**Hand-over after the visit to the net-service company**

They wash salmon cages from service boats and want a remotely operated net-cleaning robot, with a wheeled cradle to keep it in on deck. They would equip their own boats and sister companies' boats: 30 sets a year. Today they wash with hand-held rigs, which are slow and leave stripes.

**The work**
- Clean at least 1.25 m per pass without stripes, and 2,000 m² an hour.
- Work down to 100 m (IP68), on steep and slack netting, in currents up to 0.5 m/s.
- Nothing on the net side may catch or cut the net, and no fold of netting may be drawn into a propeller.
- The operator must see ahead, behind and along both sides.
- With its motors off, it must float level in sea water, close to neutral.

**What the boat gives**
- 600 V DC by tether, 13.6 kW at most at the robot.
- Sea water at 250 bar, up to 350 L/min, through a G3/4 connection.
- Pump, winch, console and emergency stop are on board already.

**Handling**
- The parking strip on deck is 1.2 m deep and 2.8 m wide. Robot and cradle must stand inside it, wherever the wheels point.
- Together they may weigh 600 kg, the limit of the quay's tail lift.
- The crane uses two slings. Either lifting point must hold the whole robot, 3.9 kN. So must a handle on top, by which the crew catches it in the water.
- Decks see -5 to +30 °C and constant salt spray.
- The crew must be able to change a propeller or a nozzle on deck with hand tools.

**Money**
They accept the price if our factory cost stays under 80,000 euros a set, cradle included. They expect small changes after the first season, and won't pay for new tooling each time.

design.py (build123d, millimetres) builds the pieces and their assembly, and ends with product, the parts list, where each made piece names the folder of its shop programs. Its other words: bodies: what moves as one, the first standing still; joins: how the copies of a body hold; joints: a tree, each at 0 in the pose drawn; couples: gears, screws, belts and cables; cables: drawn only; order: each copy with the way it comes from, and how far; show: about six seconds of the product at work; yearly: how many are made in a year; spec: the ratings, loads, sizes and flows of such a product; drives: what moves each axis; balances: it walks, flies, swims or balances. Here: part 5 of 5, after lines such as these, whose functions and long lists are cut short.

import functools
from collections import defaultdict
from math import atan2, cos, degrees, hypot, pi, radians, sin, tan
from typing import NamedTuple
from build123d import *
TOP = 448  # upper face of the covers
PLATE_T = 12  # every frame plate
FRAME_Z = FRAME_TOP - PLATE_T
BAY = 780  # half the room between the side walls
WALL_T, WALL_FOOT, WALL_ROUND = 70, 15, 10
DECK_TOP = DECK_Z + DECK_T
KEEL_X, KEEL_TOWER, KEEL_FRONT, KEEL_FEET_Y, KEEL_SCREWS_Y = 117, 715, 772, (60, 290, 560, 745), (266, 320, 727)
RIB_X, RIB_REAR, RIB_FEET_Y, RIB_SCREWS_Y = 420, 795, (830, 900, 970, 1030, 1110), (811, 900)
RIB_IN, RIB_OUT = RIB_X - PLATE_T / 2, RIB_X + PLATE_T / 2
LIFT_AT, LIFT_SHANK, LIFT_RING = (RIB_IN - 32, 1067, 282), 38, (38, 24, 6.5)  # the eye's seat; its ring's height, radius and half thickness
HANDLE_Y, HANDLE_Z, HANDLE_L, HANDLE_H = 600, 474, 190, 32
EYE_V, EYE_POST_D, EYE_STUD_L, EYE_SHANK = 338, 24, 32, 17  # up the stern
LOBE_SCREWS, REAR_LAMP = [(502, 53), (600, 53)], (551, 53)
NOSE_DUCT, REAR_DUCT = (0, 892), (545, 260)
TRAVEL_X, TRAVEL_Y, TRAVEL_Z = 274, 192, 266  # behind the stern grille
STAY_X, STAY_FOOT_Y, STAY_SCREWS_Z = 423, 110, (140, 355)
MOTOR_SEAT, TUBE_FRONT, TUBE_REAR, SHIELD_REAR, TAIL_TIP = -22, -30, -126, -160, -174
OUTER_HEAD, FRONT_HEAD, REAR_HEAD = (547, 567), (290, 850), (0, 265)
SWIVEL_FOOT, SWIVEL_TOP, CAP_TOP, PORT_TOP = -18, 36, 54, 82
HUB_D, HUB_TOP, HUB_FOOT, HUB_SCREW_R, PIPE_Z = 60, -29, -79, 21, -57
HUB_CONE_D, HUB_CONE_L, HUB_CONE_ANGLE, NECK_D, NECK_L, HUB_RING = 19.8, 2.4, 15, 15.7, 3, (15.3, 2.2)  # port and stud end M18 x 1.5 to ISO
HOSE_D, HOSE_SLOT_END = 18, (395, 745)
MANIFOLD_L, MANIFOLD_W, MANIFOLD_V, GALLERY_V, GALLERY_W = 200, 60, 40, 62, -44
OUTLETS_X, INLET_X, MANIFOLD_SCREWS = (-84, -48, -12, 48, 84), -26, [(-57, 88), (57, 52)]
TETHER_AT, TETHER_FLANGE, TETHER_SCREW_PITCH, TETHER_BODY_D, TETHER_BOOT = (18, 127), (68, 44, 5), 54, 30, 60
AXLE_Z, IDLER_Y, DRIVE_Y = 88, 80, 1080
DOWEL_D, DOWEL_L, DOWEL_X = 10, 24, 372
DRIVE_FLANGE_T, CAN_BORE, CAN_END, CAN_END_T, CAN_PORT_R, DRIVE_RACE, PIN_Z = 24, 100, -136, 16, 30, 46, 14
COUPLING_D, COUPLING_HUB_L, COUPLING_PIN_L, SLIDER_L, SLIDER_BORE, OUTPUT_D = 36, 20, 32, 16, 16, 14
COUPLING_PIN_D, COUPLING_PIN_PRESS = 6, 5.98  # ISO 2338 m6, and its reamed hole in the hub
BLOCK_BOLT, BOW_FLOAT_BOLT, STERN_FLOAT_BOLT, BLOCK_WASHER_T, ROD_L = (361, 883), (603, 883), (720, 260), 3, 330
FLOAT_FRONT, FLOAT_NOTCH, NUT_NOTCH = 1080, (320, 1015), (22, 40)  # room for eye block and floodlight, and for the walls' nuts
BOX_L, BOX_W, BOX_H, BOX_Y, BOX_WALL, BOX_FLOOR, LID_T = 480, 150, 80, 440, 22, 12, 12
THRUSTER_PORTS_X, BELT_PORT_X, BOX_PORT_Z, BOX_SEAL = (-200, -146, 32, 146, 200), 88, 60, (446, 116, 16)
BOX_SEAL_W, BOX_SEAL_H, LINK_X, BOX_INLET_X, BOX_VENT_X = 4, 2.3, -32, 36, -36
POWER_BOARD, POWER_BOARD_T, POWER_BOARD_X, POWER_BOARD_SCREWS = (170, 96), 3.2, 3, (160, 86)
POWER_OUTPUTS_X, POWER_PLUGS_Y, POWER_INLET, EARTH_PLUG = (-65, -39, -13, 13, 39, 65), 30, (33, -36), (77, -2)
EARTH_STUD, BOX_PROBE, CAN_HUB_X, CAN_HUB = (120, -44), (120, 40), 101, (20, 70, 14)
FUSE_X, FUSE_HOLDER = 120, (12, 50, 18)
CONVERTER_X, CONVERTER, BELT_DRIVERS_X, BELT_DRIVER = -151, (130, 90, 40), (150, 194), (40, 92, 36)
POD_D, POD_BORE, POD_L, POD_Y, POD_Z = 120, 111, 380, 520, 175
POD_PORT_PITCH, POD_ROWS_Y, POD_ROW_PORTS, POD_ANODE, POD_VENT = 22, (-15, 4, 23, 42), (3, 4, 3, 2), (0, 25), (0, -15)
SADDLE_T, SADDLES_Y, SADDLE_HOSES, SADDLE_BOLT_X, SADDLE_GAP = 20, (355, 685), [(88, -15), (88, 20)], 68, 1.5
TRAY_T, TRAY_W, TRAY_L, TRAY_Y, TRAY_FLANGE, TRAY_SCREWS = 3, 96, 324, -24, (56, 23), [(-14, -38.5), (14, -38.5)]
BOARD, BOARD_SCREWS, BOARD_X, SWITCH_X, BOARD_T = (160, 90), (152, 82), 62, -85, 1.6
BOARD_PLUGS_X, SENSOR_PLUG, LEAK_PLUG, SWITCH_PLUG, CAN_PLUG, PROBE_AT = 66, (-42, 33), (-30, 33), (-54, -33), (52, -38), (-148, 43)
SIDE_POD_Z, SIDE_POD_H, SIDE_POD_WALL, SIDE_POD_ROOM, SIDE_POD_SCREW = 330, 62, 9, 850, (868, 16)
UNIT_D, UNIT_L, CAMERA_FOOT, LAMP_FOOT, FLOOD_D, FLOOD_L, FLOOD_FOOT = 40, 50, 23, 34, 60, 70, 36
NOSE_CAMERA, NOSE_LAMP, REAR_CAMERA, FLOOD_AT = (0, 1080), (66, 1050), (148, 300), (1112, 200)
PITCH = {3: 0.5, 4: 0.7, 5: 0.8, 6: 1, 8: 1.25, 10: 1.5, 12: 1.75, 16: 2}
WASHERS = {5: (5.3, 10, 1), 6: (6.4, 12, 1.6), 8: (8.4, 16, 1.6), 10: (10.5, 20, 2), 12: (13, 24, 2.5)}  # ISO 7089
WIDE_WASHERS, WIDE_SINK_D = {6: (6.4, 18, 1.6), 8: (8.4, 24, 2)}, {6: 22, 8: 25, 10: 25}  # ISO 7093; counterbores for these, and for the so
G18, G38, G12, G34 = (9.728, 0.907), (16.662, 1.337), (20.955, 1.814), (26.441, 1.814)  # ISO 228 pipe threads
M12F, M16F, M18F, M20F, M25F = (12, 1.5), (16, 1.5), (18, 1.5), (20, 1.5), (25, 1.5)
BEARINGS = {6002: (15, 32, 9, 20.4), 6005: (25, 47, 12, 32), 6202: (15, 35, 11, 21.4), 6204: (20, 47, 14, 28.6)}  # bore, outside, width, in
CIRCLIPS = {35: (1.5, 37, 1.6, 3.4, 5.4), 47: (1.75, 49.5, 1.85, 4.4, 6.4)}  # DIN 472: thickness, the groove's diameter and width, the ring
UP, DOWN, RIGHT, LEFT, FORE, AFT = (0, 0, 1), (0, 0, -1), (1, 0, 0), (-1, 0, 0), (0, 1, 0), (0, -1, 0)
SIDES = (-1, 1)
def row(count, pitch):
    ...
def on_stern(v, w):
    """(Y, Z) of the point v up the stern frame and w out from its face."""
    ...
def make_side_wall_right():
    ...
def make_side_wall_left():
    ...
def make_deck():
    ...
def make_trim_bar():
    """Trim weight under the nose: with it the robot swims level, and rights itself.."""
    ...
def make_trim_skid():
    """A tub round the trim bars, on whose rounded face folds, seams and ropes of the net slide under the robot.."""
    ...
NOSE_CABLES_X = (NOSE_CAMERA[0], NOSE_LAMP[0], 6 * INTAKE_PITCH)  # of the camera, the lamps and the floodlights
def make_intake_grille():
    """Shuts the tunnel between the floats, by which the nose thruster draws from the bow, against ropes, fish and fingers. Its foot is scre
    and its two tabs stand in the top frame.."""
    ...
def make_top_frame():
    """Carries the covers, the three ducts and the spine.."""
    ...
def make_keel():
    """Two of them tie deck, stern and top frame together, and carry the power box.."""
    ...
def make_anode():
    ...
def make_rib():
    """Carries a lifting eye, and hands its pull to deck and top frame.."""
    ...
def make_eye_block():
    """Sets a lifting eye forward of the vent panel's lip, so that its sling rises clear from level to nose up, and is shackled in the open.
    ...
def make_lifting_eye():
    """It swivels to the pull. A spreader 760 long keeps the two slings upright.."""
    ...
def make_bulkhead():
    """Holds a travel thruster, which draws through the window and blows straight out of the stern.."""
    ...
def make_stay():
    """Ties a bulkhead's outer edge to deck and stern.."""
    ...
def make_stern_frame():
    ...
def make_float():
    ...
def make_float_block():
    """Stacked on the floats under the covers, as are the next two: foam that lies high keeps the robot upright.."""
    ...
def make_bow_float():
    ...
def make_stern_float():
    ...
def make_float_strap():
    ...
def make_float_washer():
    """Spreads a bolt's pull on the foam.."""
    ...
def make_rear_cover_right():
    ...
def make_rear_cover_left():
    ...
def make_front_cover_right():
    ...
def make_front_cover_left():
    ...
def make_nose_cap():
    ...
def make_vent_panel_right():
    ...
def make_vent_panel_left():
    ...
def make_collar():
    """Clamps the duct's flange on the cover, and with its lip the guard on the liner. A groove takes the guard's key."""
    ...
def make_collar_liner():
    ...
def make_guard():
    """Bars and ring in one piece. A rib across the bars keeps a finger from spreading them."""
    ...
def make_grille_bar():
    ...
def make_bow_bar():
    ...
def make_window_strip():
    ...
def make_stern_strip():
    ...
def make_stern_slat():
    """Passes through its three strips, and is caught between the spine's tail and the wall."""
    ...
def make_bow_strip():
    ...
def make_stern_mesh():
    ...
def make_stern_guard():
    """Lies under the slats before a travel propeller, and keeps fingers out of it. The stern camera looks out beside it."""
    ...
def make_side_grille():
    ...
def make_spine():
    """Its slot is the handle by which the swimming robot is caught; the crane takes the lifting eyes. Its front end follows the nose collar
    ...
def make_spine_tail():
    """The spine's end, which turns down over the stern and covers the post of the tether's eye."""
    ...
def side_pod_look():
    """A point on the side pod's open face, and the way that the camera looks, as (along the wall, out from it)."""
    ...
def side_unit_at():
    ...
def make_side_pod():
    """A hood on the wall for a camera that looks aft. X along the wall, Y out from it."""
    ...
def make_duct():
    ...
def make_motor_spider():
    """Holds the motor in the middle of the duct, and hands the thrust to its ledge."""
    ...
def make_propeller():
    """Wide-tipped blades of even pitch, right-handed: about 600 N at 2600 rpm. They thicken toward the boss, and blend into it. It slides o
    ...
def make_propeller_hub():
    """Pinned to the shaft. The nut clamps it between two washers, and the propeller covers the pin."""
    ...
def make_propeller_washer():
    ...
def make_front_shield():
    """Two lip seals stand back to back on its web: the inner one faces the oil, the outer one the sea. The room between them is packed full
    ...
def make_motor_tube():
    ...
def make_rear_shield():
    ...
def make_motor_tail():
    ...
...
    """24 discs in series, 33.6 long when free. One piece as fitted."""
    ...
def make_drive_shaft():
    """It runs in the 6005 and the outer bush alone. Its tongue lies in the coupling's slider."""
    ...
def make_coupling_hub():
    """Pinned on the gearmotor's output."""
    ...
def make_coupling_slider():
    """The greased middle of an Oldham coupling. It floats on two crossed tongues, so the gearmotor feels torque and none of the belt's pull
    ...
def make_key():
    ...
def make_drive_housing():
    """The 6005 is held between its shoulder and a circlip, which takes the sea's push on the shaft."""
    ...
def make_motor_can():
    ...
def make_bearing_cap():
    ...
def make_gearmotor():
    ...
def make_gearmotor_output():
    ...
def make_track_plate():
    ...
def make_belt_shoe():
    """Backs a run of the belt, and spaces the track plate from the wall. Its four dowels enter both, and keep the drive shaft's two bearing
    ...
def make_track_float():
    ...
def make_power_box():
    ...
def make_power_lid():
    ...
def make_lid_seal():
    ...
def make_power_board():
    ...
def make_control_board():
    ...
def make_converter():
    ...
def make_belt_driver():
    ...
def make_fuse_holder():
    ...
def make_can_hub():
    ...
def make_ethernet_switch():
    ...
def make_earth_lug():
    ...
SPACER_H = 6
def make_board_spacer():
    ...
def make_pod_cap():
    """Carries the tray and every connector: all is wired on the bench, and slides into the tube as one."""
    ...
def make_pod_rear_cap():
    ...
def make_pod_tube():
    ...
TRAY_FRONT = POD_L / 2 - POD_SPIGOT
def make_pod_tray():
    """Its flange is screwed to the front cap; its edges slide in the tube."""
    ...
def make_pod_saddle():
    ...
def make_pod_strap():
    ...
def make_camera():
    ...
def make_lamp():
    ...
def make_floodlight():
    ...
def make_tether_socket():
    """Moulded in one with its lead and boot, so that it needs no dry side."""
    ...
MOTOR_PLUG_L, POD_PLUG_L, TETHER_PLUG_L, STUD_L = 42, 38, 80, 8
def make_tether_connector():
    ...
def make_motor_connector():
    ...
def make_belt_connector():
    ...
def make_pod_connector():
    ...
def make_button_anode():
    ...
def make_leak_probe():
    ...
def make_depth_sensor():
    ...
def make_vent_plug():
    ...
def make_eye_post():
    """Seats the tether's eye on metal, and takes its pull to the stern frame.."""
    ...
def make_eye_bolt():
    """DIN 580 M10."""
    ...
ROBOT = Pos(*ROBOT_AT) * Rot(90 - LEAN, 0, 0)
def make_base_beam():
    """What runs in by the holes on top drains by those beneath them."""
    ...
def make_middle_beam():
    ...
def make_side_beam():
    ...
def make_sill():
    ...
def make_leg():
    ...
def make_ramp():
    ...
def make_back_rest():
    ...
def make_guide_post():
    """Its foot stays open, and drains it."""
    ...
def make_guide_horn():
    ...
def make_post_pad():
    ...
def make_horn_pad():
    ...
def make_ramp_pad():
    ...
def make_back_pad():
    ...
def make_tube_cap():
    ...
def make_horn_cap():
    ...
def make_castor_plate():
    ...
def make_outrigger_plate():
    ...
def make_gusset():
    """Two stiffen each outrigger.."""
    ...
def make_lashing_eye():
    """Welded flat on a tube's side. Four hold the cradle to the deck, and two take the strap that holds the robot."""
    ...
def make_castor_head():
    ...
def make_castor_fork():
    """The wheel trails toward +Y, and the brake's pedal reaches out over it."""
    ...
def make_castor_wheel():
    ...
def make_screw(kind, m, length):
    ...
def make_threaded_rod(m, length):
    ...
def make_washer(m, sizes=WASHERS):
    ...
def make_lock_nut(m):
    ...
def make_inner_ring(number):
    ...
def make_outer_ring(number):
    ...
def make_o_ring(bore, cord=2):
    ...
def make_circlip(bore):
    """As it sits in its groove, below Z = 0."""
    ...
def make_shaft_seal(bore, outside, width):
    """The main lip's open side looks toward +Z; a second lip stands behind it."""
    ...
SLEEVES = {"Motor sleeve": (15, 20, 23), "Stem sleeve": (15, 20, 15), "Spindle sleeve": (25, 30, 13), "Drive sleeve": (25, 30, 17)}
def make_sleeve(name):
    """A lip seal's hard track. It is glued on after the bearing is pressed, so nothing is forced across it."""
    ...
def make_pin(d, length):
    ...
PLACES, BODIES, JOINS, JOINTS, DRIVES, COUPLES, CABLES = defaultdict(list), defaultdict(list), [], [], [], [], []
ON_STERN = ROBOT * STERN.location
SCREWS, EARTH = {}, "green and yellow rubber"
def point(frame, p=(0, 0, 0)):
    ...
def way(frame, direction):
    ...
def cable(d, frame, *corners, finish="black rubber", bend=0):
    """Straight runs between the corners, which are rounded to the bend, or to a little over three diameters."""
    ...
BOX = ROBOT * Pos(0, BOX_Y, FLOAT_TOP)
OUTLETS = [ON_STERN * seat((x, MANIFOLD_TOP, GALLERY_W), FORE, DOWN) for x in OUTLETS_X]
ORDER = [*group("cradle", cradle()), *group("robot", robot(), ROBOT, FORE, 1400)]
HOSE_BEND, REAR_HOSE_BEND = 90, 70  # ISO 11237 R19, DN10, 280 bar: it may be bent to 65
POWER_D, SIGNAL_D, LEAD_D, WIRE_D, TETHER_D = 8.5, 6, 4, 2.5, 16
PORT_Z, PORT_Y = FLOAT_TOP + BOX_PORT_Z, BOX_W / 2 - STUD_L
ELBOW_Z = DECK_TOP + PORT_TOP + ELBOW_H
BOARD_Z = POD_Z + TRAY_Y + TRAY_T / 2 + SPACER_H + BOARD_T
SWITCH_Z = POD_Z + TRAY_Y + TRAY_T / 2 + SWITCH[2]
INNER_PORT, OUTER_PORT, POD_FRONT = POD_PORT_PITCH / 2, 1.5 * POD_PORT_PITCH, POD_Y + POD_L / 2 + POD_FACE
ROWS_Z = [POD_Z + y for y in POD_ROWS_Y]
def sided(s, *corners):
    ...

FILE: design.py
def hoses():
    def elbow(x, run):
        return [(x, *on_stern(MANIFOLD_TOP + ELBOW_H, GALLERY_W - ELBOW_L - k)) for k in (0, run)]

    def along_slot(distance, z):
        return (*tuple(Vector(OUTER_HEAD) + (Vector(HOSE_SLOT_END) - Vector(OUTER_HEAD)).normalized() * distance)[:2], z)

    (x, low), (_, high) = ((x, POD_Z + z) for x, z in SADDLE_HOSES)
    cable(HOSE_D, ROBOT, *[(OUTLETS_X[2], *on_stern(MANIFOLD_TOP + HOSE_END_L + k, GALLERY_W)) for k in (0, 105)], (*REAR_HEAD, 317), (*REAR_HEAD, DECK_TOP + PORT_TOP + HOSE_END_L), bend=REAR_HOSE_BEND)
    for s in SIDES:
        cable(HOSE_D, ROBOT, *sided(s, *elbow(OUTLETS_X[4], 48), (x, 290, low), (x, 720, low), (x, FRONT_HEAD[1], ELBOW_Z), (FRONT_HEAD[0] - ELBOW_L, FRONT_HEAD[1], ELBOW_Z)), bend=HOSE_BEND)
        cable(HOSE_D, ROBOT, *sided(s, *elbow(OUTLETS_X[3], 40), (x, 310, high), (x, 555, high), (x, 640, 282), (215, 776, 282), along_slot(275, 285), along_slot(105, ELBOW_Z),
                                    along_slot(ELBOW_L, ELBOW_Z)), bend=HOSE_BEND)


def drive_cables():
    """From the power box's front connectors to the seven motors, and from the tether socket to the box."""
    def plug(x, run):
        return [(x, BOX_Y + BOX_W / 2 + MOTOR_PLUG_L + k, PORT_Z) for k in (0, run)]

    nose, rear, travel = THRUSTER_PORTS_X[2:]
    tail, lane = MOTOR_PLUG_L - TAIL_TIP, RIB_OUT + 11
    cable(POWER_D, ROBOT, *plug(nose, 140), (0, 825, PORT_Z), (0, 825, 195), (*NOSE_DUCT, 195), (*NOSE_DUCT, TOP - tail))
    for s in SIDES:
        cable(POWER_D, ROBOT, *sided(s, *plug(rear, 65), (330, 690, 290), (450, 620, 290), (450, 400, 290), (490, 310, 290), (490, 310, 195), (*REAR_DUCT, 195), (*REAR_DUCT, TOP - tail)))
        cable(POWER_D, ROBOT, *sided(s, *plug(travel, 35), (TRAVEL_X, 592, TRAVEL_Z), (TRAVEL_X, TRAVEL_Y + tail, TRAVEL_Z)))
        cable(POWER_D, ROBOT, *sided(s, *plug(BELT_PORT_X, 85), (370, 740, 312), (lane, 765, 312), (lane, 1025, 312), (lane, 1025, 135), (490, DRIVE_Y, 120), (560, DRIVE_Y, AXLE_Z),
                                     (BAY + CAN_END - MOTOR_PLUG_L, DRIVE_Y, AXLE_Z)))
    cable(TETHER_D, ROBOT, *[(TETHER_AT[0], *on_stern(TETHER_AT[1], -TETHER_BOOT - w)) for w in (0, 52)], (BOX_INLET_X, 235, PORT_Z), (BOX_INLET_X, BOX_Y - BOX_W / 2 - TETHER_PLUG_L, PORT_Z))


def box_leads():
    def lead(*corners, d=LEAD_D, finish="red rubber"):
        cable(d, BOX, *corners, finish=finish)

    def bridge(start, end, z, **more):
        """From one unit up to the height z, across, and down to another."""
        lead(start, (*start[:2], z), (*end[:2], z), end, **more)

    def from_port(x, y, end, z=BOX_PORT_Z, **more):
        """From a connector's inner end to the lane y, and across at the height z."""
        lead((x, PORT_Y if y > 0 else -PORT_Y, BOX_PORT_Z), (x, y, z), (*end[:2], z), end, **more)

    board, converter, driver, fuse, hub = (BOX_FLOOR + h for h in (SPACER_H + POWER_BOARD_T, CONVERTER[2], BELT_DRIVER[2], FUSE_HOLDER[2], CAN_HUB[2]))
    outputs, blue = [(POWER_BOARD_X + x, POWER_PLUGS_Y, board) for x in POWER_OUTPUTS_X], {"d": WIRE_D, "finish": "blue rubber"}
    nodes, terminals = [(CAN_HUB_X, y, hub) for y in row(8, 5.5)], [(CONVERTER_X + 40, y, converter) for y in row(4, 14)]
    for x, output, node, y in zip(THRUSTER_PORTS_X, outputs[1:], nodes[3:], (30, 40, 46, 40, 30)):
        from_port(x + 2, y, output)
        from_port(x - 3, y - 22, node, 65, **blue)
    from_port(LINK_X, 8, nodes[2], 56, **blue)
    bridge(outputs[0], terminals[3], 68)
    for s, x, terminal, node in zip(SIDES, BELT_DRIVERS_X, terminals[1:], nodes):
        from_port(s * BELT_PORT_X, 20, (x, 12, driver), 66)
        from_port(s * (BELT_PORT_X + 5), 26, (EARTH_STUD[0], EARTH_STUD[1] + 18, BOX_FLOOR + 5), 54, d=WIRE_D, finish=EARTH)
        bridge(terminal, (x, terminal[1] - 6, driver), 72)
        bridge(node, (x, node[1] - 8 + 4 * s, driver), 60, **blue)
    bridge(terminals[0], (FUSE_X, -7, fuse), 75)
    from_port(LINK_X - 2, 14, (FUSE_X, 7, fuse), 52)
    bridge((*BOX_PROBE, BOX_FLOOR + 3), (BELT_DRIVERS_X[0], 28, driver), 56, d=2, finish="blue rubber")
    lead((BOX_INLET_X, -PORT_Y, BOX_PORT_Z), *[(POWER_BOARD_X + POWER_INLET[0], POWER_INLET[1], z) for z in (BOX_PORT_Z, board)], d=8)
    lead((BOX_INLET_X, -PORT_Y, BOX_PORT_Z + 7), (BOX_INLET_X, -30, 70), (LINK_X, 30, BOX_PORT_Z + 2), (LINK_X, PORT_Y, BOX_PORT_Z + 2), d=3)
    x, y = EARTH_STUD
    lead((BOX_INLET_X + 7, -PORT_Y, BOX_PORT_Z), (BOX_INLET_X + 7, y + 4, BOX_PORT_Z), (x - 24, y, BOX_PORT_Z), (x - 24, y, 25), (x - 16, y, BOX_FLOOR + 3), finish=EARTH)
    bridge((x, y + 18, BOX_FLOOR + 5), (POWER_BOARD_X + EARTH_PLUG[0], EARTH_PLUG[1], board), 46, finish=EARTH)


def pod_cables():
    """From the box, the lamps and the cameras to the pod's front cap."""
    def signal(s, x, tier, run, *corners):
        cable(SIGNAL_D, ROBOT, *sided(s, *[(x, POD_FRONT + POD_PLUG_L + k, ROWS_Z[tier]) for k in (0, run)], *corners))

    back, lamp_z, camera_z, lane = UNIT_L / 2, FRAME_Z - LAMP_FOOT, FRAME_Z - CAMERA_FOOT, (KEEL_FRONT + RIB_REAR) / 2
    signal(1, 0, 2, 44, (0, 800, 270), (LINK_X, 680, PORT_Z), (LINK_X, BOX_Y + BOX_W / 2 + POD_PLUG_L, PORT_Z))
    signal(1, 0, 0, 100, (0, 1000, ROWS_Z[0]), (0, 1000, 330), (0, 1034, camera_z), (0, NOSE_CAMERA[1] - back, camera_z))
    x, (y, z) = STAY_X + PLATE_T / 2 + CAMERA_FOOT, REAR_CAMERA
    signal(1, INNER_PORT, 1, 58, (50, 814, 250), (70, lane, 327), (400, lane, 327), (440, 690, 327), (440, 420, 320), (x, 330, z), (x, y + back, z))
    (y, out), (dy, dout) = side_unit_at(), side_pod_look()[1]
    side_z = SIDE_POD_Z + SIDE_POD_H / 2 - SIDE_POD_WALL - CAMERA_FOOT
    side_back = [(BAY + WALL_T + out - dout * k, y - dy * k, side_z) for k in (back + 14, back)]
    for s in SIDES:
        x, y = REAR_LAMP
        signal(s, POD_PORT_PITCH, 2, 42, (44, 804, 365), (125, lane, 365), (380, lane, 365), (560, 720, 300), (690, 640, 280), (680, 480, 280), (500, 440, 300), (462, 380, 340), (462, 200, 345),
               (445, 176, 394), (445, 106, 394), (x, 104, lamp_z), (x, y + back, lamp_z))
        x, y = NOSE_LAMP
        signal(s, POD_PORT_PITCH, 0, 64, (x, 1002, ROWS_Z[0]), (x, 1002, lamp_z), (x, y - back, lamp_z))
        x, (y, z) = RIB_IN - FLOOD_FOOT, FLOOD_AT
        slot, drop = NOSE_CABLES_X[2], FLOAT_NOTCH[0] + 14
        signal(s, OUTER_PORT, 1, 64, (slot, 985, ROWS_Z[1]), (slot, 985, 335), (slot, 1040, 335), (drop, 1040, 335), (drop, 1040, z), (x, 1040, z), (x, y - FLOOD_L / 2, z))
        signal(s, INNER_PORT, 3, 22, (50, lane, 345), (700, lane, 345), (BAY - 11, lane, side_z), (BAY - 11, side_back[0][1], side_z), *side_back)


def pod_leads():
    """From the connectors' inner ends, and from the leak probe, to the plugs of board and switch."""
    def on_board(x, y):
        return -y, POD_Y + BOARD_X + x, BOARD_Z

    def on_switch(x, y):
        return x, POD_Y + SWITCH_X + y, SWITCH_Z

    def lead(x, tier, end, z, finish="black rubber"):
        inside = POD_Y + TRAY_FRONT
        cable(WIRE_D, ROBOT, (x, POD_FRONT - STUD_L - 1, ROWS_Z[tier]), (x, inside - 6, ROWS_Z[tier]), (x, inside - 18, z), (*end[:2], z), end, finish=finish)

    def pair(x, tier, plug, z):
        for s, finish in zip(SIDES, ("black rubber", "red rubber")):
            lead(x + s * 1.3, tier, on_board(plug[0], plug[1] - s * 2), z, finish)

    lead(0, 0, on_switch(-6, 0), 190)
    lead(INNER_PORT, 1, on_switch(6, 0), 194)
    lead(-INNER_PORT, 1, on_board(*SENSOR_PLUG), 194)
    pair(0, 2, (-BOARD_PLUGS_X, 0), 200)
    lead(2, 2, on_board(*CAN_PLUG), 210, "blue rubber")
    lead(-2, 2, on_switch(-2, 26), 206, "blue rubber")
    for s in SIDES:
        pair(s * POD_PORT_PITCH, 0, (BOARD_PLUGS_X, -s * INNER_PORT), 184)
        pair(s * OUTER_PORT, 1, (BOARD_PLUGS_X, -s * OUTER_PORT), 188)
        pair(s * POD_PORT_PITCH, 2, (-BOARD_PLUGS_X, -s * POD_PORT_PITCH), 202)
        lead(s * INNER_PORT, 3, on_switch(s * 18, 0), 214)
    probe = (-PROBE_AT[1], POD_Y + PROBE_AT[0], POD_Z + TRAY_Y + TRAY_T / 2 + 3)
    for start, end, d, finish in ((on_board(*LEAK_PLUG), probe, 2, "blue rubber"), (on_board(*SWITCH_PLUG), on_switch(28, 26), LEAD_D, "red rubber")):
        cable(d, ROBOT, start, (*start[:2], 192), (*end[:2], 192), end, finish=finish)


hoses()
drive_cables()
box_leads()
pod_cables()
pod_leads()


def copies(piece, shape):
    return [place * shape for place in PLACES[piece]]


if __name__ == "__main__":
    assembly = Compound(children=[
        *copies("Deck", make_deck()),  # Deck
        *copies("Top frame", make_top_frame()),  # Top frame
        *copies("Keel", make_keel()),  # Keel
        *copies("Rib", make_rib()),  # Rib
        *copies("Bulkhead", make_bulkhead()),  # Bulkhead
        *copies("Stay", make_stay()),  # Stay
        *copies("Stern frame", make_stern_frame()),  # Stern frame
        *copies("Side wall left", make_side_wall_left()),  # Side wall left
        *copies("Side wall right", make_side_wall_right()),  # Side wall right
        *copies("Float", make_float()),  # Float
        *copies("Float block", make_float_block()),  # Float block
        *copies("Bow float", make_bow_float()),  # Bow float
        *copies("Stern float", make_stern_float()),  # Stern float
        *copies("Track float", make_track_float()),  # Track float
        *copies("Float strap", make_float_strap()),  # Float strap
        *copies("Float washer", make_float_washer()),  # Float washer
        *copies("Trim bar", make_trim_bar()),  # Trim bar
        *copies("Trim skid", make_trim_skid()),  # Trim skid
        *copies("Intake grille", make_intake_grille()),  # Intake grille
        *copies("Eye block", make_eye_block()),  # Eye block
        *copies("Rear cover left", make_rear_cover_left()),  # Rear cover left
        *copies("Rear cover right", make_rear_cover_right()),  # Rear cover right
        *copies("Front cover left", make_front_cover_left()),  # Front cover left
        *copies("Front cover right", make_front_cover_right()),  # Front cover right
        *copies("Nose cap", make_nose_cap()),  # Nose cap
        *copies("Vent panel left", make_vent_panel_left()),  # Vent panel left
        *copies("Vent panel right", make_vent_panel_right()),  # Vent panel right
        *copies("Collar", make_collar()),  # Collar
        *copies("Collar liner", make_collar_liner()),  # Collar liner
        *copies("Guard", make_guard()),  # Guard
        *copies("Side pod", make_side_pod()),  # Side pod
        *copies("Spine", make_spine()),  # Spine
        *copies("Spine tail", make_spine_tail()),  # Spine tail
        *copies("Eye post", make_eye_post()),  # Eye post
        *copies("Grille bar", make_grille_bar()),  # Grille bar
        *copies("White grille bar", make_grille_bar()),  # White grille bar
        *copies("Bow bar", make_bow_bar()),  # Bow bar
        *copies("White bow bar", make_bow_bar()),  # White bow bar
        *copies("Window strip", make_window_strip()),  # Window strip
        *copies("Stern strip", make_stern_strip()),  # Stern strip
        *copies("Black stern strip", make_stern_strip()),  # Black stern strip
        *copies("Stern slat", make_stern_slat()),  # Stern slat
        *copies("Bow strip", make_bow_strip()),  # Bow strip
        *copies("Stern mesh", make_stern_mesh()),  # Stern mesh
        *copies("Stern guard", make_stern_guard()),  # Stern guard
        *copies("Side grille", make_side_grille()),  # Side grille
        *copies("Duct", make_duct()),  # Duct
        *copies("Motor spider", make_motor_spider()),  # Motor spider
        *copies("Propeller", make_propeller()),  # Propeller
        *copies("Propeller hub", make_propeller_hub()),  # Propeller hub
        *copies("Propeller washer", make_propeller_washer()),  # Propeller washer
        *copies("Motor tube", make_motor_tube()),  # Motor tube
        *copies("Front shield", make_front_shield()),  # Front shield
        *copies("Rear shield", make_rear_shield()),  # Rear shield
        *copies("Motor tail", make_motor_tail()),  # Motor tail
        *copies("Motor shaft", make_motor_shaft()),  # Motor shaft
        *copies("Swivel body", make_swivel_body()),  # Swivel body
        *copies("Swivel cap", make_swivel_cap()),  # Swivel cap

        *copies("Spindle", make_spindle()),  # Spindle
        *copies("Disc hub", make_disc_hub()),  # Disc hub
        *copies("Jet pipe", make_jet_pipe()),  # Jet pipe
        *copies("Nozzle block", make_nozzle_block()),  # Nozzle block
        *copies("Disc", make_disc()),  # Disc
        *copies("Manifold", make_manifold()),  # Manifold
        *copies("Drive drum", make_drive_drum()),  # Drive drum
        *copies("Idler drum", make_idler_drum()),  # Idler drum
        *copies("Drive shaft", make_drive_shaft()),  # Drive shaft
        *copies("Coupling hub", make_coupling_hub()),  # Coupling hub
        *copies("Coupling slider", make_coupling_slider()),  # Coupling slider
        *copies("Idler axle", make_idler_axle()),  # Idler axle
        *copies("Drive housing", make_drive_housing()),  # Drive housing
        *copies("Motor can", make_motor_can()),  # Motor can
        *copies("Bearing cap", make_bearing_cap()),  # Bearing cap
        *copies("Track plate", make_track_plate()),  # Track plate
        *copies("Belt shoe", make_belt_shoe()),  # Belt shoe
        *copies("Power box", make_power_box()),  # Power box
        *copies("Power lid", make_power_lid()),  # Power lid
        *copies("Power board", make_power_board()),  # Power board
        *copies("Control board", make_control_board()),  # Control board
        *copies("Pod tube", make_pod_tube()),  # Pod tube
        *copies("Pod cap", make_pod_cap()),  # Pod cap
        *copies("Pod rear cap", make_pod_rear_cap()),  # Pod rear cap
        *copies("Pod tray", make_pod_tray()),  # Pod tray
        *copies("Pod saddle", make_pod_saddle()),  # Pod saddle
        *copies("Pod strap", make_pod_strap()),  # Pod strap
        *copies("Base beam", make_base_beam()),  # Base beam
        *copies("Middle beam", make_middle_beam()),  # Middle beam
        *copies("Side beam", make_side_beam()),  # Side beam
        *copies("Sill", make_sill()),  # Sill
        *copies("Leg", make_leg()),  # Leg
        *copies("Ramp", make_ramp()),  # Ramp
        *copies("Back rest", make_back_rest()),  # Back rest
        *copies("Guide post", make_guide_post()),  # Guide post
        *copies("Guide horn", make_guide_horn()),  # Guide horn
        *copies("Tube cap", make_tube_cap()),  # Tube cap
        *copies("Horn cap", make_horn_cap()),  # Horn cap
        *copies("Castor plate", make_castor_plate()),  # Castor plate
        *copies("Outrigger plate", make_outrigger_plate()),  # Outrigger plate
        *copies("Gusset", make_gusset()),  # Gusset
        *copies("Lashing eye", make_lashing_eye()),  # Lashing eye
        *copies("Ramp pad", make_ramp_pad()),  # Ramp pad
        *copies("Back pad", make_back_pad()),  # Back pad
        *copies("Post pad", make_post_pad()),  # Post pad
        *copies("Horn pad", make_horn_pad()),  # Horn pad
        *copies("Stator", make_stator()),  # Stator
        *copies("Rotor", make_rotor()),  # Rotor
        *copies("Thruster driver", make_thruster_driver()),  # Thruster driver
        *copies("Compensator", make_compensator()),  # Compensator
        *copies("Oil plug", make_vent_plug()),  # Oil plug
        *copies("Gearmotor", make_gearmotor()),  # Gearmotor
        *copies("Gearmotor output", make_gearmotor_output()),  # Gearmotor output
        *copies("Belt", make_belt()),  # Belt
        *copies("Belt rivet", make_belt_rivet()),  # Belt rivet
        *copies("Key", make_key()),  # Key
        *copies("Bush", make_bush()),  # Bush
        *copies("Spring stack", make_spring_stack()),  # Spring stack
        *copies("Drive pin", make_pin(4, 20)),  # Drive pin
        *copies("Coupling pin", make_pin(COUPLING_PIN_D, COUPLING_PIN_L)),  # Coupling pin
        *copies("Dowel", make_pin(DOWEL_D, DOWEL_L)),  # Dowel
        *copies("Bearing 6002 inner ring", make_inner_ring(6002)),  # Bearing 6002 inner ring
        *copies("Bearing 6002 outer ring", make_outer_ring(6002)),  # Bearing 6002 outer ring
        *copies("Bearing 6005 inner ring", make_inner_ring(6005)),  # Bearing 6005 inner ring
        *copies("Bearing 6005 outer ring", make_outer_ring(6005)),  # Bearing 6005 outer ring
        *copies("Bearing 6202 inner ring", make_inner_ring(6202)),  # Bearing 6202 inner ring
        *copies("Bearing 6202 outer ring", make_outer_ring(6202)),  # Bearing 6202 outer ring
        *copies("Bearing 6204 inner ring", make_inner_ring(6204)),  # Bearing 6204 inner ring
        *copies("Bearing 6204 outer ring", make_outer_ring(6204)),  # Bearing 6204 outer ring
        *copies("Shaft seal 20", make_shaft_seal(20, 35, 7)),  # Shaft seal 20
        *copies("Shaft seal 30", make_shaft_seal(30, 42, 7)),  # Shaft seal 30
        *copies("Oil seal", make_shaft_seal(20, 30, 7)),  # Oil seal
        *copies("Circlip 35", make_circlip(35)),  # Circlip 35
        *copies("Circlip 47", make_circlip(47)),  # Circlip 47
        *copies("Motor sleeve", make_sleeve("Motor sleeve")),  # Motor sleeve
        *copies("Stem sleeve", make_sleeve("Stem sleeve")),  # Stem sleeve
        *copies("Spindle sleeve", make_sleeve("Spindle sleeve")),  # Spindle sleeve
        *copies("Drive sleeve", make_sleeve("Drive sleeve")),  # Drive sleeve
        *copies("Face seal", make_face_seal()),  # Face seal
        *copies("Face seal seat", make_face_seal_seat()),  # Face seal seat
        *copies("O-ring 15", make_o_ring(*HUB_RING)),  # O-ring 15
        *copies("O-ring 43", make_o_ring(43)),  # O-ring 43
        *copies("O-ring 80", make_o_ring(80)),  # O-ring 80
        *copies("O-ring 96", make_o_ring(96)),  # O-ring 96
        *copies("O-ring 107", make_o_ring(107)),  # O-ring 107
        *copies("Lid seal", make_lid_seal()),  # Lid seal
        *copies("Nozzle", make_nozzle()),  # Nozzle
        *copies("Hose adapter", make_hose_adapter()),  # Hose adapter
        *copies("Hose nut", make_hose_nut()),  # Hose nut
        *copies("Hose end", make_hose_end()),  # Hose end
        *copies("Hose elbow", make_hose_elbow()),  # Hose elbow
        *copies("Inlet nipple", make_inlet_nipple()),  # Inlet nipple
        *copies("Gallery plug", make_gallery_plug()),  # Gallery plug
        *copies("Converter", make_converter()),  # Converter
        *copies("Belt driver", make_belt_driver()),  # Belt driver
        *copies("CAN hub", make_can_hub()),  # CAN hub
        *copies("Ethernet switch", make_ethernet_switch()),  # Ethernet switch
        *copies("Board spacer", make_board_spacer()),  # Board spacer
        *copies("Earth lug", make_earth_lug()),  # Earth lug
        *copies("Camera", make_camera()),  # Camera
        *copies("Lamp", make_lamp()),  # Lamp
        *copies("Floodlight", make_floodlight()),  # Floodlight
        *copies("Depth sensor", make_depth_sensor()),  # Depth sensor
        *copies("Vent plug", make_vent_plug()),  # Vent plug
        *copies("Tether socket", make_tether_socket()),  # Tether socket
        *copies("Tether connector", make_tether_connector()),  # Tether connector
        *copies("Pod connector", make_pod_connector()),  # Pod connector
        *copies("Motor connector", make_motor_connector()),  # Motor connector
        *copies("Belt connector", make_belt_connector()),  # Belt connector
        *copies("Leak probe", make_leak_probe()),  # Leak probe
        *copies("Fuse holder", make_fuse_holder()),  # Fuse holder
        *copies("Anode", make_anode()),  # Anode
        *copies("Button anode", make_button_anode()),  # Button anode
        *copies("Eye bolt", make_eye_bolt()),  # Eye bolt
        *copies("Lifting eye", make_lifting_eye()),  # Lifting eye
        *copies("Castor head", make_castor_head()),  # Castor head
        *copies("Castor fork", make_castor_fork()),  # Castor fork
        *copies("Castor wheel", make_castor_wheel()),  # Castor wheel
        *copies("Float rod", make_threaded_rod(8, ROD_L)),  # Float rod
        *copies("Lock nut M8", make_lock_nut(8)),  # Lock nut M8
        *copies("Lock nut M10", make_lock_nut(10)),  # Lock nut M10
        *copies("Lock nut M12", make_lock_nut(12)),  # Lock nut M12
        *copies("Washer M5", make_washer(5)),  # Washer M5
        *copies("Washer M6", make_washer(6)),  # Washer M6
        *copies("Washer M8", make_washer(8)),  # Washer M8
        *copies("Washer M10", make_washer(10)),  # Washer M10
        *copies("Washer M12", make_washer(12)),  # Washer M12
        *copies("Wide washer M6", make_washer(6, WIDE_WASHERS)),  # Wide washer M6
        *copies("Wide washer M8", make_washer(8, WIDE_WASHERS)),  # Wide washer M8
        *copies("Button screw M4x10", make_screw("Button", 4, 10)),  # Button screw M4x10
        *copies("Button screw M5x12", make_screw("Button", 5, 12)),  # Button screw M5x12
        *copies("Button screw M5x16", make_screw("Button", 5, 16)),  # Button screw M5x16
        *copies("Button screw M5x20", make_screw("Button", 5, 20)),  # Button screw M5x20
        *copies("Button screw M6x12", make_screw("Button", 6, 12)),  # Button screw M6x12
        *copies("Button screw M6x16", make_screw("Button", 6, 16)),  # Button screw M6x16
        *copies("Button screw M6x20", make_screw("Button", 6, 20)),  # Button screw M6x20
        *copies("Button screw M6x25", make_screw("Button", 6, 25)),  # Button screw M6x25
        *copies("Button screw M6x30", make_screw("Button", 6, 30)),  # Button screw M6x30
        *copies("Cap screw M3x8", make_screw("Cap", 3, 8)),  # Cap screw M3x8
        *copies("Cap screw M3x10", make_screw("Cap", 3, 10)),  # Cap screw M3x10
        *copies("Cap screw M3x12", make_screw("Cap", 3, 12)),  # Cap screw M3x12
        *copies("Cap screw M3x14", make_screw("Cap", 3, 14)),  # Cap screw M3x14
        *copies("Cap screw M4x10", make_screw("Cap", 4, 10)),  # Cap screw M4x10
        *copies("Cap screw M4x20", make_screw("Cap", 4, 20)),  # Cap screw M4x20
        *copies("Cap screw M4x25", make_screw("Cap", 4, 25)),  # Cap screw M4x25
        *copies("Cap screw M4x30", make_screw("Cap", 4, 30)),  # Cap screw M4x30
        *copies("Cap screw M4x55", make_screw("Cap", 4, 55)),  # Cap screw M4x55
        *copies("Cap screw M5x25", make_screw("Cap", 5, 25)),  # Cap screw M5x25
        *copies("Cap screw M6x20", make_screw("Cap", 6, 20)),  # Cap screw M6x20
        *copies("Cap screw M6x25", make_screw("Cap", 6, 25)),  # Cap screw M6x25
        *copies("Cap screw M6x30", make_screw("Cap", 6, 30)),  # Cap screw M6x30
        *copies("Cap screw M6x40", make_screw("Cap", 6, 40)),  # Cap screw M6x40
        *copies("Cap screw M6x45", make_screw("Cap", 6, 45)),  # Cap screw M6x45
        *copies("Cap screw M6x65", make_screw("Cap", 6, 65)),  # Cap screw M6x65
        *copies("Cap screw M6x70", make_screw("Cap", 6, 70)),  # Cap screw M6x70
        *copies("Cap screw M6x90", make_screw("Cap", 6, 90)),  # Cap screw M6x90
        *copies("Cap screw M6x110", make_screw("Cap", 6, 110)),  # Cap screw M6x110
        *copies("Cap screw M6x120", make_screw("Cap", 6, 120)),  # Cap screw M6x120
        *copies("Cap screw M8x25", make_screw("Cap", 8, 25)),  # Cap screw M8x25
        *copies("Cap screw M8x70", make_screw("Cap", 8, 70)),  # Cap screw M8x70
        *copies("Cap screw M8x120", make_screw("Cap", 8, 120)),  # Cap screw M8x120
        *copies("Cap screw M8x180", make_screw("Cap", 8, 180)),  # Cap screw M8x180
        *copies("Cap screw M10x40", make_screw("Cap", 10, 40)),  # Cap screw M10x40
        *copies("Cap screw M10x200", make_screw("Cap", 10, 200)),  # Cap screw M10x200
        *copies("Cap screw M10x240", make_screw("Cap", 10, 240)),  # Cap screw M10x240
        *copies("Countersunk screw M4x12", make_screw("Countersunk", 4, 12)),  # Countersunk screw M4x12
        *copies("Countersunk screw M4x30", make_screw("Countersunk", 4, 30)),  # Countersunk screw M4x30
        *copies("Countersunk screw M6x20", make_screw("Countersunk", 6, 20)),  # Countersunk screw M6x20
        *copies("Countersunk screw M6x25", make_screw("Countersunk", 6, 25)),  # Countersunk screw M6x25
        *copies("Countersunk screw M8x25", make_screw("Countersunk", 8, 25)),  # Countersunk screw M8x25
        *copies("Countersunk screw M8x35", make_screw("Countersunk", 8, 35)),  # Countersunk screw M8x35
        *copies("Countersunk screw M10x90", make_screw("Countersunk", 10, 90)),  # Countersunk screw M10x90
        *copies("Hex screw M8x12", make_screw("Hex", 8, 12)),  # Hex screw M8x12
        *copies("Set screw M8x20", make_screw("Set", 8, 20)),  # Set screw M8x20
        *copies("Tapping screw 4.2x25", make_screw("Tapping", 4.2, 25)),  # Tapping screw 4.2x25
    ])


CREAM, CREAM_PAINT, CHARCOAL, ORANGE, GREY = "#e6e2d6 plastic", "#e6e2d6 paint", "#3c3f45 plastic", "#f08a30 plastic", "#45474a paint"
WHITE, WHITE_PLASTIC, BLACK, BLACK_PLASTIC, RUBBER = "#f4f1ec paint", "white plastic", "black anodised aluminium", "black plastic", "black rubber"
STEEL, BLACK_PAINT, SILVER, BOARD_GREEN = "stainless steel", "#202124 paint", "aluminium", "green plastic"


def made(folder, material, finish, **more):
    return {"folder": folder, "material": material, "finish": finish} | more


def thread(size, start, end, male=True):
    return {"male": male, "d": size[0], "pitch": size[1], "from": start, "to": end}


def bought(name, material, finish, grams=None, **more):
    return {"bought": name, "material": material, "finish": finish} | ({"grams": grams} if grams else {}) | more


def male(size, length):
    return [thread(size, [0, 0, 0], [0, 0, -length])]


FOOT_THREAD = [thread((6, 1), [0, 0, 0], [0, 0, -12], False)]
SPINDLE_THREAD = [thread(M18F, [0, 0, HUB_LEAD_IN], [0, 0, SPINDLE_TIP])]
HUB_THREADS = [thread(M18F, [0, 0, HUB_LEAD_IN], [0, 0, HUB_TOP - HUB_THREAD], False)]
MOTOR = "frameless brushless motor 84 x 60, 600 V 2.5 kW, 9.2 N m at 2600 rpm, with Hall sensors"
GEARMOTOR = "geared brushless motor 48 V 430 W, 20:1, 24 N m at 170 rpm, with Hall sensors"
CASTOR = "swivel castor with nylon wheel 160 and a pedal brake on wheel and swivel, 350 kg"
HOSE_END = "swaged hose end DN10 with swivel nut G3/8, straight or 90 degrees, 400 bar"


def at_work(seconds, press, wash=0, left=0, right=0):
    """All propellers push by turning backward."""
    move = {"nose thruster": -press, "left rear thruster": -press, "right rear thruster": -press, "left travel thruster": -2 * left, "right travel thruster": -2 * right,
            "left belt drive": left, "right belt drive": -right}
    return {"move": move | {joint["name"]: wash for joint in JOINTS if joint["name"].endswith("disc")}, "seconds": seconds, "steady": True}


product = {
    "name": "Aquaculture net cleaning robot in its cradle",
    "yearly": 30,
    "pieces": {
        "Deck": made("deck", "aluminium 5052-H32", BLACK_PAINT),
        "Top frame": made("top_frame", "aluminium 6061-T6", BLACK),
        "Keel": made("keel", "aluminium 6061-T6", BLACK),
        "Rib": made("rib", "aluminium 6061-T6", BLACK),
        "Bulkhead": made("bulkhead", "aluminium 6061-T6", BLACK),
        "Stay": made("stay", "aluminium 6061-T6", BLACK),
        "Stern frame": made("stern_frame", "aluminium 6061-T6", BLACK),
        "Side wall left": made("side_wall_left", "HDPE", CREAM),
        "Side wall right": made("side_wall_right", "HDPE", CREAM),
        "Float": made("float", "foam", ORANGE),
        "Float block": made("float_block", "foam", ORANGE),
        "Bow float": made("bow_float", "foam", CHARCOAL),
        "Stern float": made("stern_float", "foam", CHARCOAL),
        "Track float": made("track_float", "foam", ORANGE),
        "Float strap": made("float_strap", "stainless steel 316", STEEL),
        "Float washer": made("float_washer", "stainless steel 316", STEEL),
        "Trim bar": made("trim_bar", "stainless steel 316", STEEL),
        "Trim skid": made("trim_skid", "HDPE", BLACK_PLASTIC),
        "Intake grille": made("intake_grille", "stainless steel 316", STEEL),
        "Eye block": made("eye_block", "aluminium 6061-T6", BLACK),
        "Rear cover left": made("rear_cover_left", "HDPE", CREAM),
        "Rear cover right": made("rear_cover_right", "HDPE", CREAM),
        "Front cover left": made("front_cover_left", "HDPE", CREAM),
        "Front cover right": made("front_cover_right", "HDPE", CREAM),
        "Nose cap": made("nose_cap", "PA12", CREAM_PAINT),
        "Vent panel left": made("vent_panel_left", "PA12", CREAM_PAINT),
        "Vent panel right": made("vent_panel_right", "PA12", CREAM_PAINT),
        "Collar": made("collar", "HDPE", CREAM),
        "Collar liner": made("collar_liner", "HDPE", CREAM),
        "Guard": made("guard", "stainless steel 316", STEEL),
        "Side pod": made("side_pod", "PA12", CREAM_PAINT),
        "Spine": made("spine", "HDPE", CHARCOAL),
        "Spine tail": made("spine_tail", "HDPE", CHARCOAL),
        "Eye post": made("eye_post", "stainless steel 316", STEEL),
        "Grille bar": made("grille_bar", "aluminium 6061-T6", GREY),
        "White grille bar": made("grille_bar", "aluminium 6061-T6", WHITE),
        "Bow bar": made("bow_bar", "aluminium 6061-T6", GREY),
        "White bow bar": made("bow_bar", "aluminium 6061-T6", WHITE),
        "Window strip": made("window_strip", "acetal (POM)", WHITE_PLASTIC),
        "Stern strip": made("stern_strip", "acetal (POM)", WHITE_PLASTIC),
        "Black stern strip": made("stern_strip", "acetal (POM)", BLACK_PLASTIC),
        "Stern slat": made("stern_slat", "aluminium 6061-T6", GREY),
        "Bow strip": made("bow_strip", "acetal (POM)", WHITE_PLASTIC),
        "Stern mesh": made("stern_mesh", "aluminium 5052-H32", GREY),
        "Stern guard": made("stern_guard", "aluminium 5052-H32", GREY),
        "Side grille": made("side_grille", "stainless steel 316", STEEL),
        "Duct": made("duct", "acetal (POM)", BLACK_PLASTIC),
        "Motor spider": made("motor_spider", "aluminium 6061-T6", BLACK),
        "Propeller": made("propeller", "PA12", BLACK_PLASTIC),
        "Propeller hub": made("propeller_hub", "stainless steel 316", STEEL),
        "Propeller washer": made("propeller_washer", "stainless steel 316", STEEL),
        "Motor tube": made("motor_tube", "aluminium 6061-T6", BLACK),
        "Front shield": made("front_shield", "aluminium 6061-T6", BLACK),
        "Rear shield": made("rear_shield", "aluminium 6061-T6", BLACK),
        "Motor tail": made("motor_tail", "aluminium 6061-T6", BLACK),
        "Motor shaft": made("motor_shaft", "stainless steel 316", STEEL),
        "Swivel body": made("swivel_body", "aluminium 6061-T6", BLACK),
        "Swivel cap": made("swivel_cap", "stainless steel 316", STEEL),
        "Spindle": made("spindle", "stainless steel 316", STEEL, threads=SPINDLE_THREAD),
        "Disc hub": made("disc_hub", "stainless steel 316", STEEL, threads=HUB_THREADS),
        "Jet pipe": made("jet_pipe", "stainless steel 316", STEEL),
        "Nozzle block": made("nozzle_block", "stainless steel 316", STEEL),
        "Disc": made("disc", "aluminium 5052-H32", BLACK),
        "Manifold": made("manifold", "stainless steel 316", STEEL),
        "Drive drum": made("drive_drum", "acetal (POM)", BLACK_PLASTIC),
        "Idler drum": made("idler_drum", "acetal (POM)", BLACK_PLASTIC),
        "Drive shaft": made("drive_shaft", "stainless steel 316", STEEL),
        "Coupling hub": made("coupling_hub", "stainless steel 316", STEEL),
        "Coupling slider": made("coupling_slider", "phosphor bronze", "bronze"),
        "Idler axle": made("idler_axle", "stainless steel 316", STEEL),
        "Drive housing": made("drive_housing", "aluminium 6061-T6", BLACK),
        "Motor can": made("motor_can", "aluminium 6061-T6", BLACK),
        "Bearing cap": made("bearing_cap", "stainless steel 316", STEEL),
        "Track plate": made("track_plate", "HDPE", WHITE_PLASTIC),
        "Belt shoe": made("belt_shoe", "HDPE", BLACK_PLASTIC),
        "Power box": made("power_box", "aluminium 6061-T6", BLACK),
        "Power lid": made("power_lid", "aluminium 6061-T6", BLACK),
        "Power board": made("power_board", "FR4", BOARD_GREEN),
        "Control board": made("control_board", "FR4", BOARD_GREEN),
        "Pod tube": made("pod_tube", "aluminium 6061-T6", BLACK),
        "Pod cap": made("pod_cap", "aluminium 6061-T6", BLACK),
        "Pod rear cap": made("pod_rear_cap", "aluminium 6061-T6", BLACK),
        "Pod tray": made("pod_tray", "aluminium 5052-H32", SILVER),
        "Pod saddle": made("pod_saddle", "HDPE", BLACK_PLASTIC),
        "Pod strap": made("pod_strap", "HDPE", BLACK_PLASTIC),
        "Base beam": made("base_beam", "mild steel S235", WHITE),
        "Middle beam": made("middle_beam", "mild steel S235", WHITE),
        "Side beam": made("side_beam", "mild steel S235", WHITE),
        "Sill": made("sill", "mild steel S235", WHITE),
        "Leg": made("leg", "mild steel S235", WHITE),
        "Ramp": made("ramp", "mild steel S235", WHITE),
        "Back rest": made("back_rest", "mild steel S235", WHITE),
        "Guide post": made("guide_post", "mild steel S235", WHITE),
        "Guide horn": made("guide_horn", "mild steel S235", WHITE),
        "Tube cap": made("tube_cap", "mild steel S235", WHITE),
        "Horn cap": made("horn_cap", "mild steel S235", WHITE),
        "Castor plate": made("castor_plate", "mild steel S235", WHITE),
        "Outrigger plate": made("outrigger_plate", "mild steel S235", WHITE),
        "Gusset": made("gusset", "mild steel S235", WHITE),
        "Lashing eye": made("lashing_eye", "mild steel S235", WHITE),
        "Ramp pad": made("ramp_pad", "rubber EPDM", RUBBER),
        "Back pad": made("back_pad", "rubber EPDM", RUBBER),
        "Post pad": made("post_pad", "rubber EPDM", RUBBER),
        "Horn pad": made("horn_pad", "rubber EPDM", RUBBER),
        "Stator": bought(MOTOR, "electrical steel M270-35A", "copper", 1500),
        "Rotor": bought(MOTOR, "electrical steel M270-35A", "blackened steel", 680),
        "Thruster driver": bought("potted, pressure-tolerant brushless motor driver 600 V 10 A with isolated CAN", "aluminium 6061-T6", "black plastic", 110),
        "Compensator": bought("spring-loaded diaphragm oil compensator 15 mL, 0.5 bar, M12 x 1.5", "acetal (POM)", BLACK_PLASTIC, 45, threads=male(M12F, 9)),
        "Oil plug": bought("oil fill plug M12 x 1.5 with O-ring", "stainless steel 316", STEEL, threads=male(M12F, 9)),
        "Gearmotor": bought(GEARMOTOR, "aluminium 6061-T6", "aluminium", 1900),
        "Gearmotor output": bought(GEARMOTOR, "alloy steel 42CrMo4", "steel", 55),
        "Belt": bought("endless ribbed belt 110 x 2520 with guide lugs and T20 teeth along both edges", "rubber", "#1d6b5e rubber", 1800),
        "Belt rivet": bought("nylon drive rivet 5 x 10", "PA6", "#dfe8e4 plastic"),
        "Key": bought("parallel key DIN 6885 A 8 x 7 x 70, A4", "stainless steel 316", STEEL),
        "Bush": bought("flanged polymer plain bush 25 x 28 x 21 for running in water", "acetal (POM)", BLACK_PLASTIC),
        "Spring stack": bought("24 stainless disc springs 20 x 8.2 x 0.8 in series, 33.6 free, 700 N at 24", "stainless steel 316", STEEL, 40),
        "Drive pin": {"bought": "ISO2338 4x20", "material": "stainless steel 316", "finish": STEEL},
        "Coupling pin": {"bought": f"ISO2338 {COUPLING_PIN_D}x{COUPLING_PIN_L}"},
        "Dowel": {"bought": f"ISO2338 {DOWEL_D}x{DOWEL_L}", "material": "stainless steel 316", "finish": STEEL},
        **{f"Bearing {number} {ring} ring": {"bought": f"BEARING {number}", "material": "stainless steel 420"} for number in BEARINGS for ring in ("inner", "outer")},
        **{f"Shaft seal {size.split()[0]}": bought(f"twin-lip rotary shaft seal {size} x 7, FKM, 10 bar", "rubber FKM", RUBBER) for size in ("20 x 35", "30 x 42")},
        "Oil seal": bought("twin-lip rotary shaft seal 20 x 30 x 7, FKM, 10 bar", "rubber FKM", RUBBER),
        **{f"Circlip {bore}": bought(f"internal circlip DIN 472 {bore} x {size[0]}, stainless", "stainless spring steel 301", STEEL, flexible=True) for bore, size in CIRCLIPS.items()},
        "O-ring 15": {"bought": "ORING {}x{}".format(*HUB_RING), "material": "rubber NBR"},  # 90 Shore A
        **{piece: bought("ground ceramic shaft sleeve {} x {} x {}".format(*size), "ceramic", WHITE_PLASTIC) for piece, size in SLEEVES.items()},
        "Face seal": bought("balanced carbide face seal cartridge 14 x 7 for water jet swivels, 500 bar at 1500 rpm", "stainless steel 316", STEEL),
        "Face seal seat": bought("lapped carbide seat ring 11 x 7 x 6", "ceramic", "blackened steel"),
        **{f"O-ring {bore}": {"bought": f"ORING {bore}x2", "material": "rubber NBR"} for bore in (43, 80, 96, 107)},
        "Lid seal": bought("O-ring 346 x 3 NBR", "rubber NBR", RUBBER),
        "Nozzle": bought("cavitating nozzle G1/8 with bonded seal, ceramic insert 1.8 mm, 250 bar", "stainless steel 316", STEEL, threads=male(G18, 7)),
        "Hose adapter": bought("adapter G1/2 to G3/8 with bonded seal, 400 bar", "stainless steel 316", STEEL, threads=male(G12, 12) + [thread(G38, [0, 0, 9], [0, 0, ADAPTER_L])]),
        "Hose nut": bought(HOSE_END, "stainless steel 316", STEEL, threads=[thread(G38, [0, 0, NUT_FOOT], [0, 0, NUT_TOP - 3], False)]),
        "Hose end": bought(HOSE_END, "stainless steel 316", STEEL),
        "Hose elbow": bought(HOSE_END, "stainless steel 316", STEEL),
        "Inlet nipple": bought("double nipple G3/4, 400 bar", "stainless steel 316", STEEL, threads=male(G34, 13)),
        "Gallery plug": bought("screw plug G1/2, 400 bar", "stainless steel 316", STEEL, threads=male(G12, 12)),
        "Converter": bought("isolated DC converter 600 V to 48 V, 2500 W, baseplate cooled", "aluminium 6061-T6", "aluminium", 1100),
        "Belt driver": bought("brushless motor driver 48 V 20 A with isolated CAN and an analogue input", "aluminium 6061-T6", "blue paint", 180),
        "CAN hub": bought("CAN junction with 8 three-pole ports and a 120 ohm terminator", "PA6", BLACK_PLASTIC, 25),
        "Ethernet switch": bought("Ethernet switch 48 V with 4 PoE ports, a serial port and a two-wire tether modem", "aluminium 6061-T6", "dark grey paint", 190),
        "Earth lug": bought("crimped ring terminal M4 for 6 mm2", "copper", "copper"),
        "Board spacer": bought("nylon spacer 3.4 x 6 x 6", "PA6", WHITE_PLASTIC),
        "Camera": bought("subsea camera 8 MP, 170 degrees, PoE 48 V 4 W", "aluminium 6061-T6", BLACK, 170, threads=FOOT_THREAD),
        "Lamp": bought("subsea LED lamp 48 V 25 W", "aluminium 6061-T6", BLACK, 170, threads=FOOT_THREAD),
        "Floodlight": bought("subsea LED lamp 48 V 50 W", "aluminium 6061-T6", BLACK, 450, threads=FOOT_THREAD),
        "Depth sensor": bought("depth and pressure sensor 30 bar, 3.3 V I2C, M12 x 1.5", "stainless steel 316", STEEL, 30, threads=male(M12F, 9)),
        "Vent plug": bought("vacuum test plug M12 x 1.5", "stainless steel 316", STEEL, threads=male(M12F, 9)),
        "Tether socket": bought("flanged in-line subsea socket, moulded on its lead, 600 V 30 A with earth and a data pair, 30 bar", "stainless steel 316", BLACK_PAINT, 260),
        "Tether connector": bought("water-blocked bulkhead connector M25 with its moulded plug, 600 V 30 A, 30 bar", "stainless steel 316", BLACK_PLASTIC, 220, threads=male(M25F, STUD_L)),
        "Pod connector": bought("water-blocked bulkhead connector M12 with its moulded plug, 8 pins, 10 A, 30 bar", "stainless steel 316", BLACK_PLASTIC, 35, threads=male(M12F, STUD_L)),
        "Motor connector": bought("water-blocked bulkhead connector M16 with its moulded plug, 8 pins, 600 V 20 A, 30 bar", "stainless steel 316", BLACK_PLASTIC, 70, threads=male(M16F, STUD_L)),
        "Belt connector": bought("water-blocked bulkhead connector M20 with its moulded plug, 12 pins, 48 V 20 A, 30 bar", "stainless steel 316", BLACK_PLASTIC, 100, threads=male(M20F, STUD_L)),
        "Leak probe": bought("self-adhesive leak probe", "FR4", BOARD_GREEN, 2),
        "Fuse holder": bought("chassis fuse holder 5 x 20 with a 6.3 A fuse", "PA6", BLACK_PLASTIC, 12),
        "Anode": bought("zinc anode 80 x 30 x 20", "zinc", "zinc steel"),
        "Button anode": bought("zinc button anode 30 x 12 with an M6 stud", "zinc", "zinc steel", threads=male((6, PITCH[6]), 8)),
        "Float rod": {"bought": f"ROD M8x{ROD_L}", "material": "stainless steel 316", "finish": STEEL},
        "Eye bolt": bought("eye bolt DIN 580 M10, A4", "stainless steel 316", STEEL, threads=male((10, PITCH[10]), EYE_SHANK)),
        "Lifting eye": bought("stainless swivel lifting eye M16 x 38, 1000 kg in every direction", "stainless steel 316", STEEL, threads=male((16, PITCH[16]), LIFT_SHANK)),
        "Castor head": bought(CASTOR, "mild steel S235", "#b59a6a paint", 450),
        "Castor fork": bought(CASTOR, "mild steel S235", "#b59a6a paint", 1050),
        "Castor wheel": bought(CASTOR, "PA6", "#f1ead2 plastic", 620),
        **{f"Lock nut M{m}": {"bought": f"ISO7040 M{m}", "material": "stainless steel 316", "finish": STEEL} for m in (8, 10, 12)},
        **{f"Washer M{m}": {"bought": f"ISO7089 M{m}", "material": "stainless steel 316", "finish": STEEL} for m in WASHERS},
        **{f"Wide washer M{m}": bought("large washer ISO 7093, {} x {} x {}, A4".format(*size), "stainless steel 316", STEEL) for m, size in WIDE_WASHERS.items()},
        **{piece: {"bought": standard, "material": "stainless steel 316", "finish": STEEL} for piece, standard in SCREWS.items()},
    },
    "bodies": {"hull": ["Deck-1"], **BODIES},
    # Screws in metal are set in thread locker, and pipe threads in sealant; neither is listed
    "joins": JOINS,
    "joints": JOINTS,
    "drives": DRIVES,
    "couples": COUPLES,
    # 600 V DC, 25 A, floating, with an insulation monitor on the vessel: by the tether socket and its moulded lead to the power board, which has a fuse for each thruster (10 A) and for the converter (6.3 A).
    #   Each thruster's driver sits in its motor's tail and reads the Hall sensors; its cable carries 600 V, earth, and CAN with its own ground.
    # Earth: the tether's core ends on a stud in the box's floor, and a second lug joins that to the power board, whose three-pole outlets take it on to each thruster's rear shield.
    #   From the same lug a core in each belt cable runs to a lug on the gearmotor's flange, and so to its housing and can.
    # 48 V, 52 A: from the converter to the two belt drivers (20 A peak each; their cables carry three phases, the Hall lines and earth), and through a 6.3 A fuse by the link to the pod: 45 A at most.
    #   No 48 V plug mates with a 600 V socket: the thrusters have M16 shells with 8 pins, the belts M20 with 12, the pod M12.
    # CAN, isolated at every node: from the controller by the link to the hub in the box, and from there to all seven drivers. It does not touch the power board.
    #   The left belt driver reads the box's leak probe.
    # In the pod: 48 V to the switch, which feeds the four cameras, and through three fused outputs to the six lamps (4.2 A); 3.3 V for the controller,
    #   the inertial unit, the depth sensor and the leak probe. The tether's data pair reaches the switch by the link.
    # The stop button is on the vessel's console: it opens the tether's contactor and unloads the pump. The drivers stop when CAN falls silent. No axis has a brake.
    # Cables and hoses are tied to the frame, with slack to lift the top frame; the ties are left out
    "cables": CABLES,
    "order": ORDER,
    "balances": True,  # it swims
    "show": [
        {"light": True, "seconds": 0.3},
        at_work(1.2, press=720),
        at_work(1.2, press=1440, wash=720),
        at_work(2, press=2520, wash=2160, left=720, right=720),
        at_work(1.3, press=3240, wash=3240, left=1080, right=360),
    ],
    "spec": {
        "grams": 500000,
        "volts": 600,
        "watts": 13600,
        "ip": 68,
        "mates": [["Inlet nipple-1", "G3/4"]],
        "loads": [{"in": "Manifold-1", "bar": 250}, {"in": "Swivel cap-1", "bar": 250}, {"in": "Jet pipe-1", "bar": 250},
                  {"on": "Spine-1", "newtons": 3900, "way": way(ROBOT, UP), "at": point(ROBOT, (0, HANDLE_Y, HANDLE_Z + HANDLE_H / 2))},
                  *[{"on": f"Lifting eye-{k + 1}", "newtons": 3900, "way": list(UP), "at": point(eye, (0, 0, LIFT_RING[0] + LIFT_RING[1]))} for k, eye in enumerate(PLACES["Lifting eye"])]],
        "flows": [{"of": "sea water", "bar": 250, "in": point(ON_STERN, (INLET_X, GALLERY_V, 24)), "out": point(OUTLETS[2], (0, 0, HOSE_END_L - 3)), "bore": 8},
                  {"of": "sea water", "bar": 250, "in": point(ROBOT, (*REAR_HEAD, DECK_TOP + PORT_TOP + HOSE_END_L - 3)), "out": point(PLACES["Nozzle"][-1], (0, 0, 5)), "bore": 1.5}],
    },
}
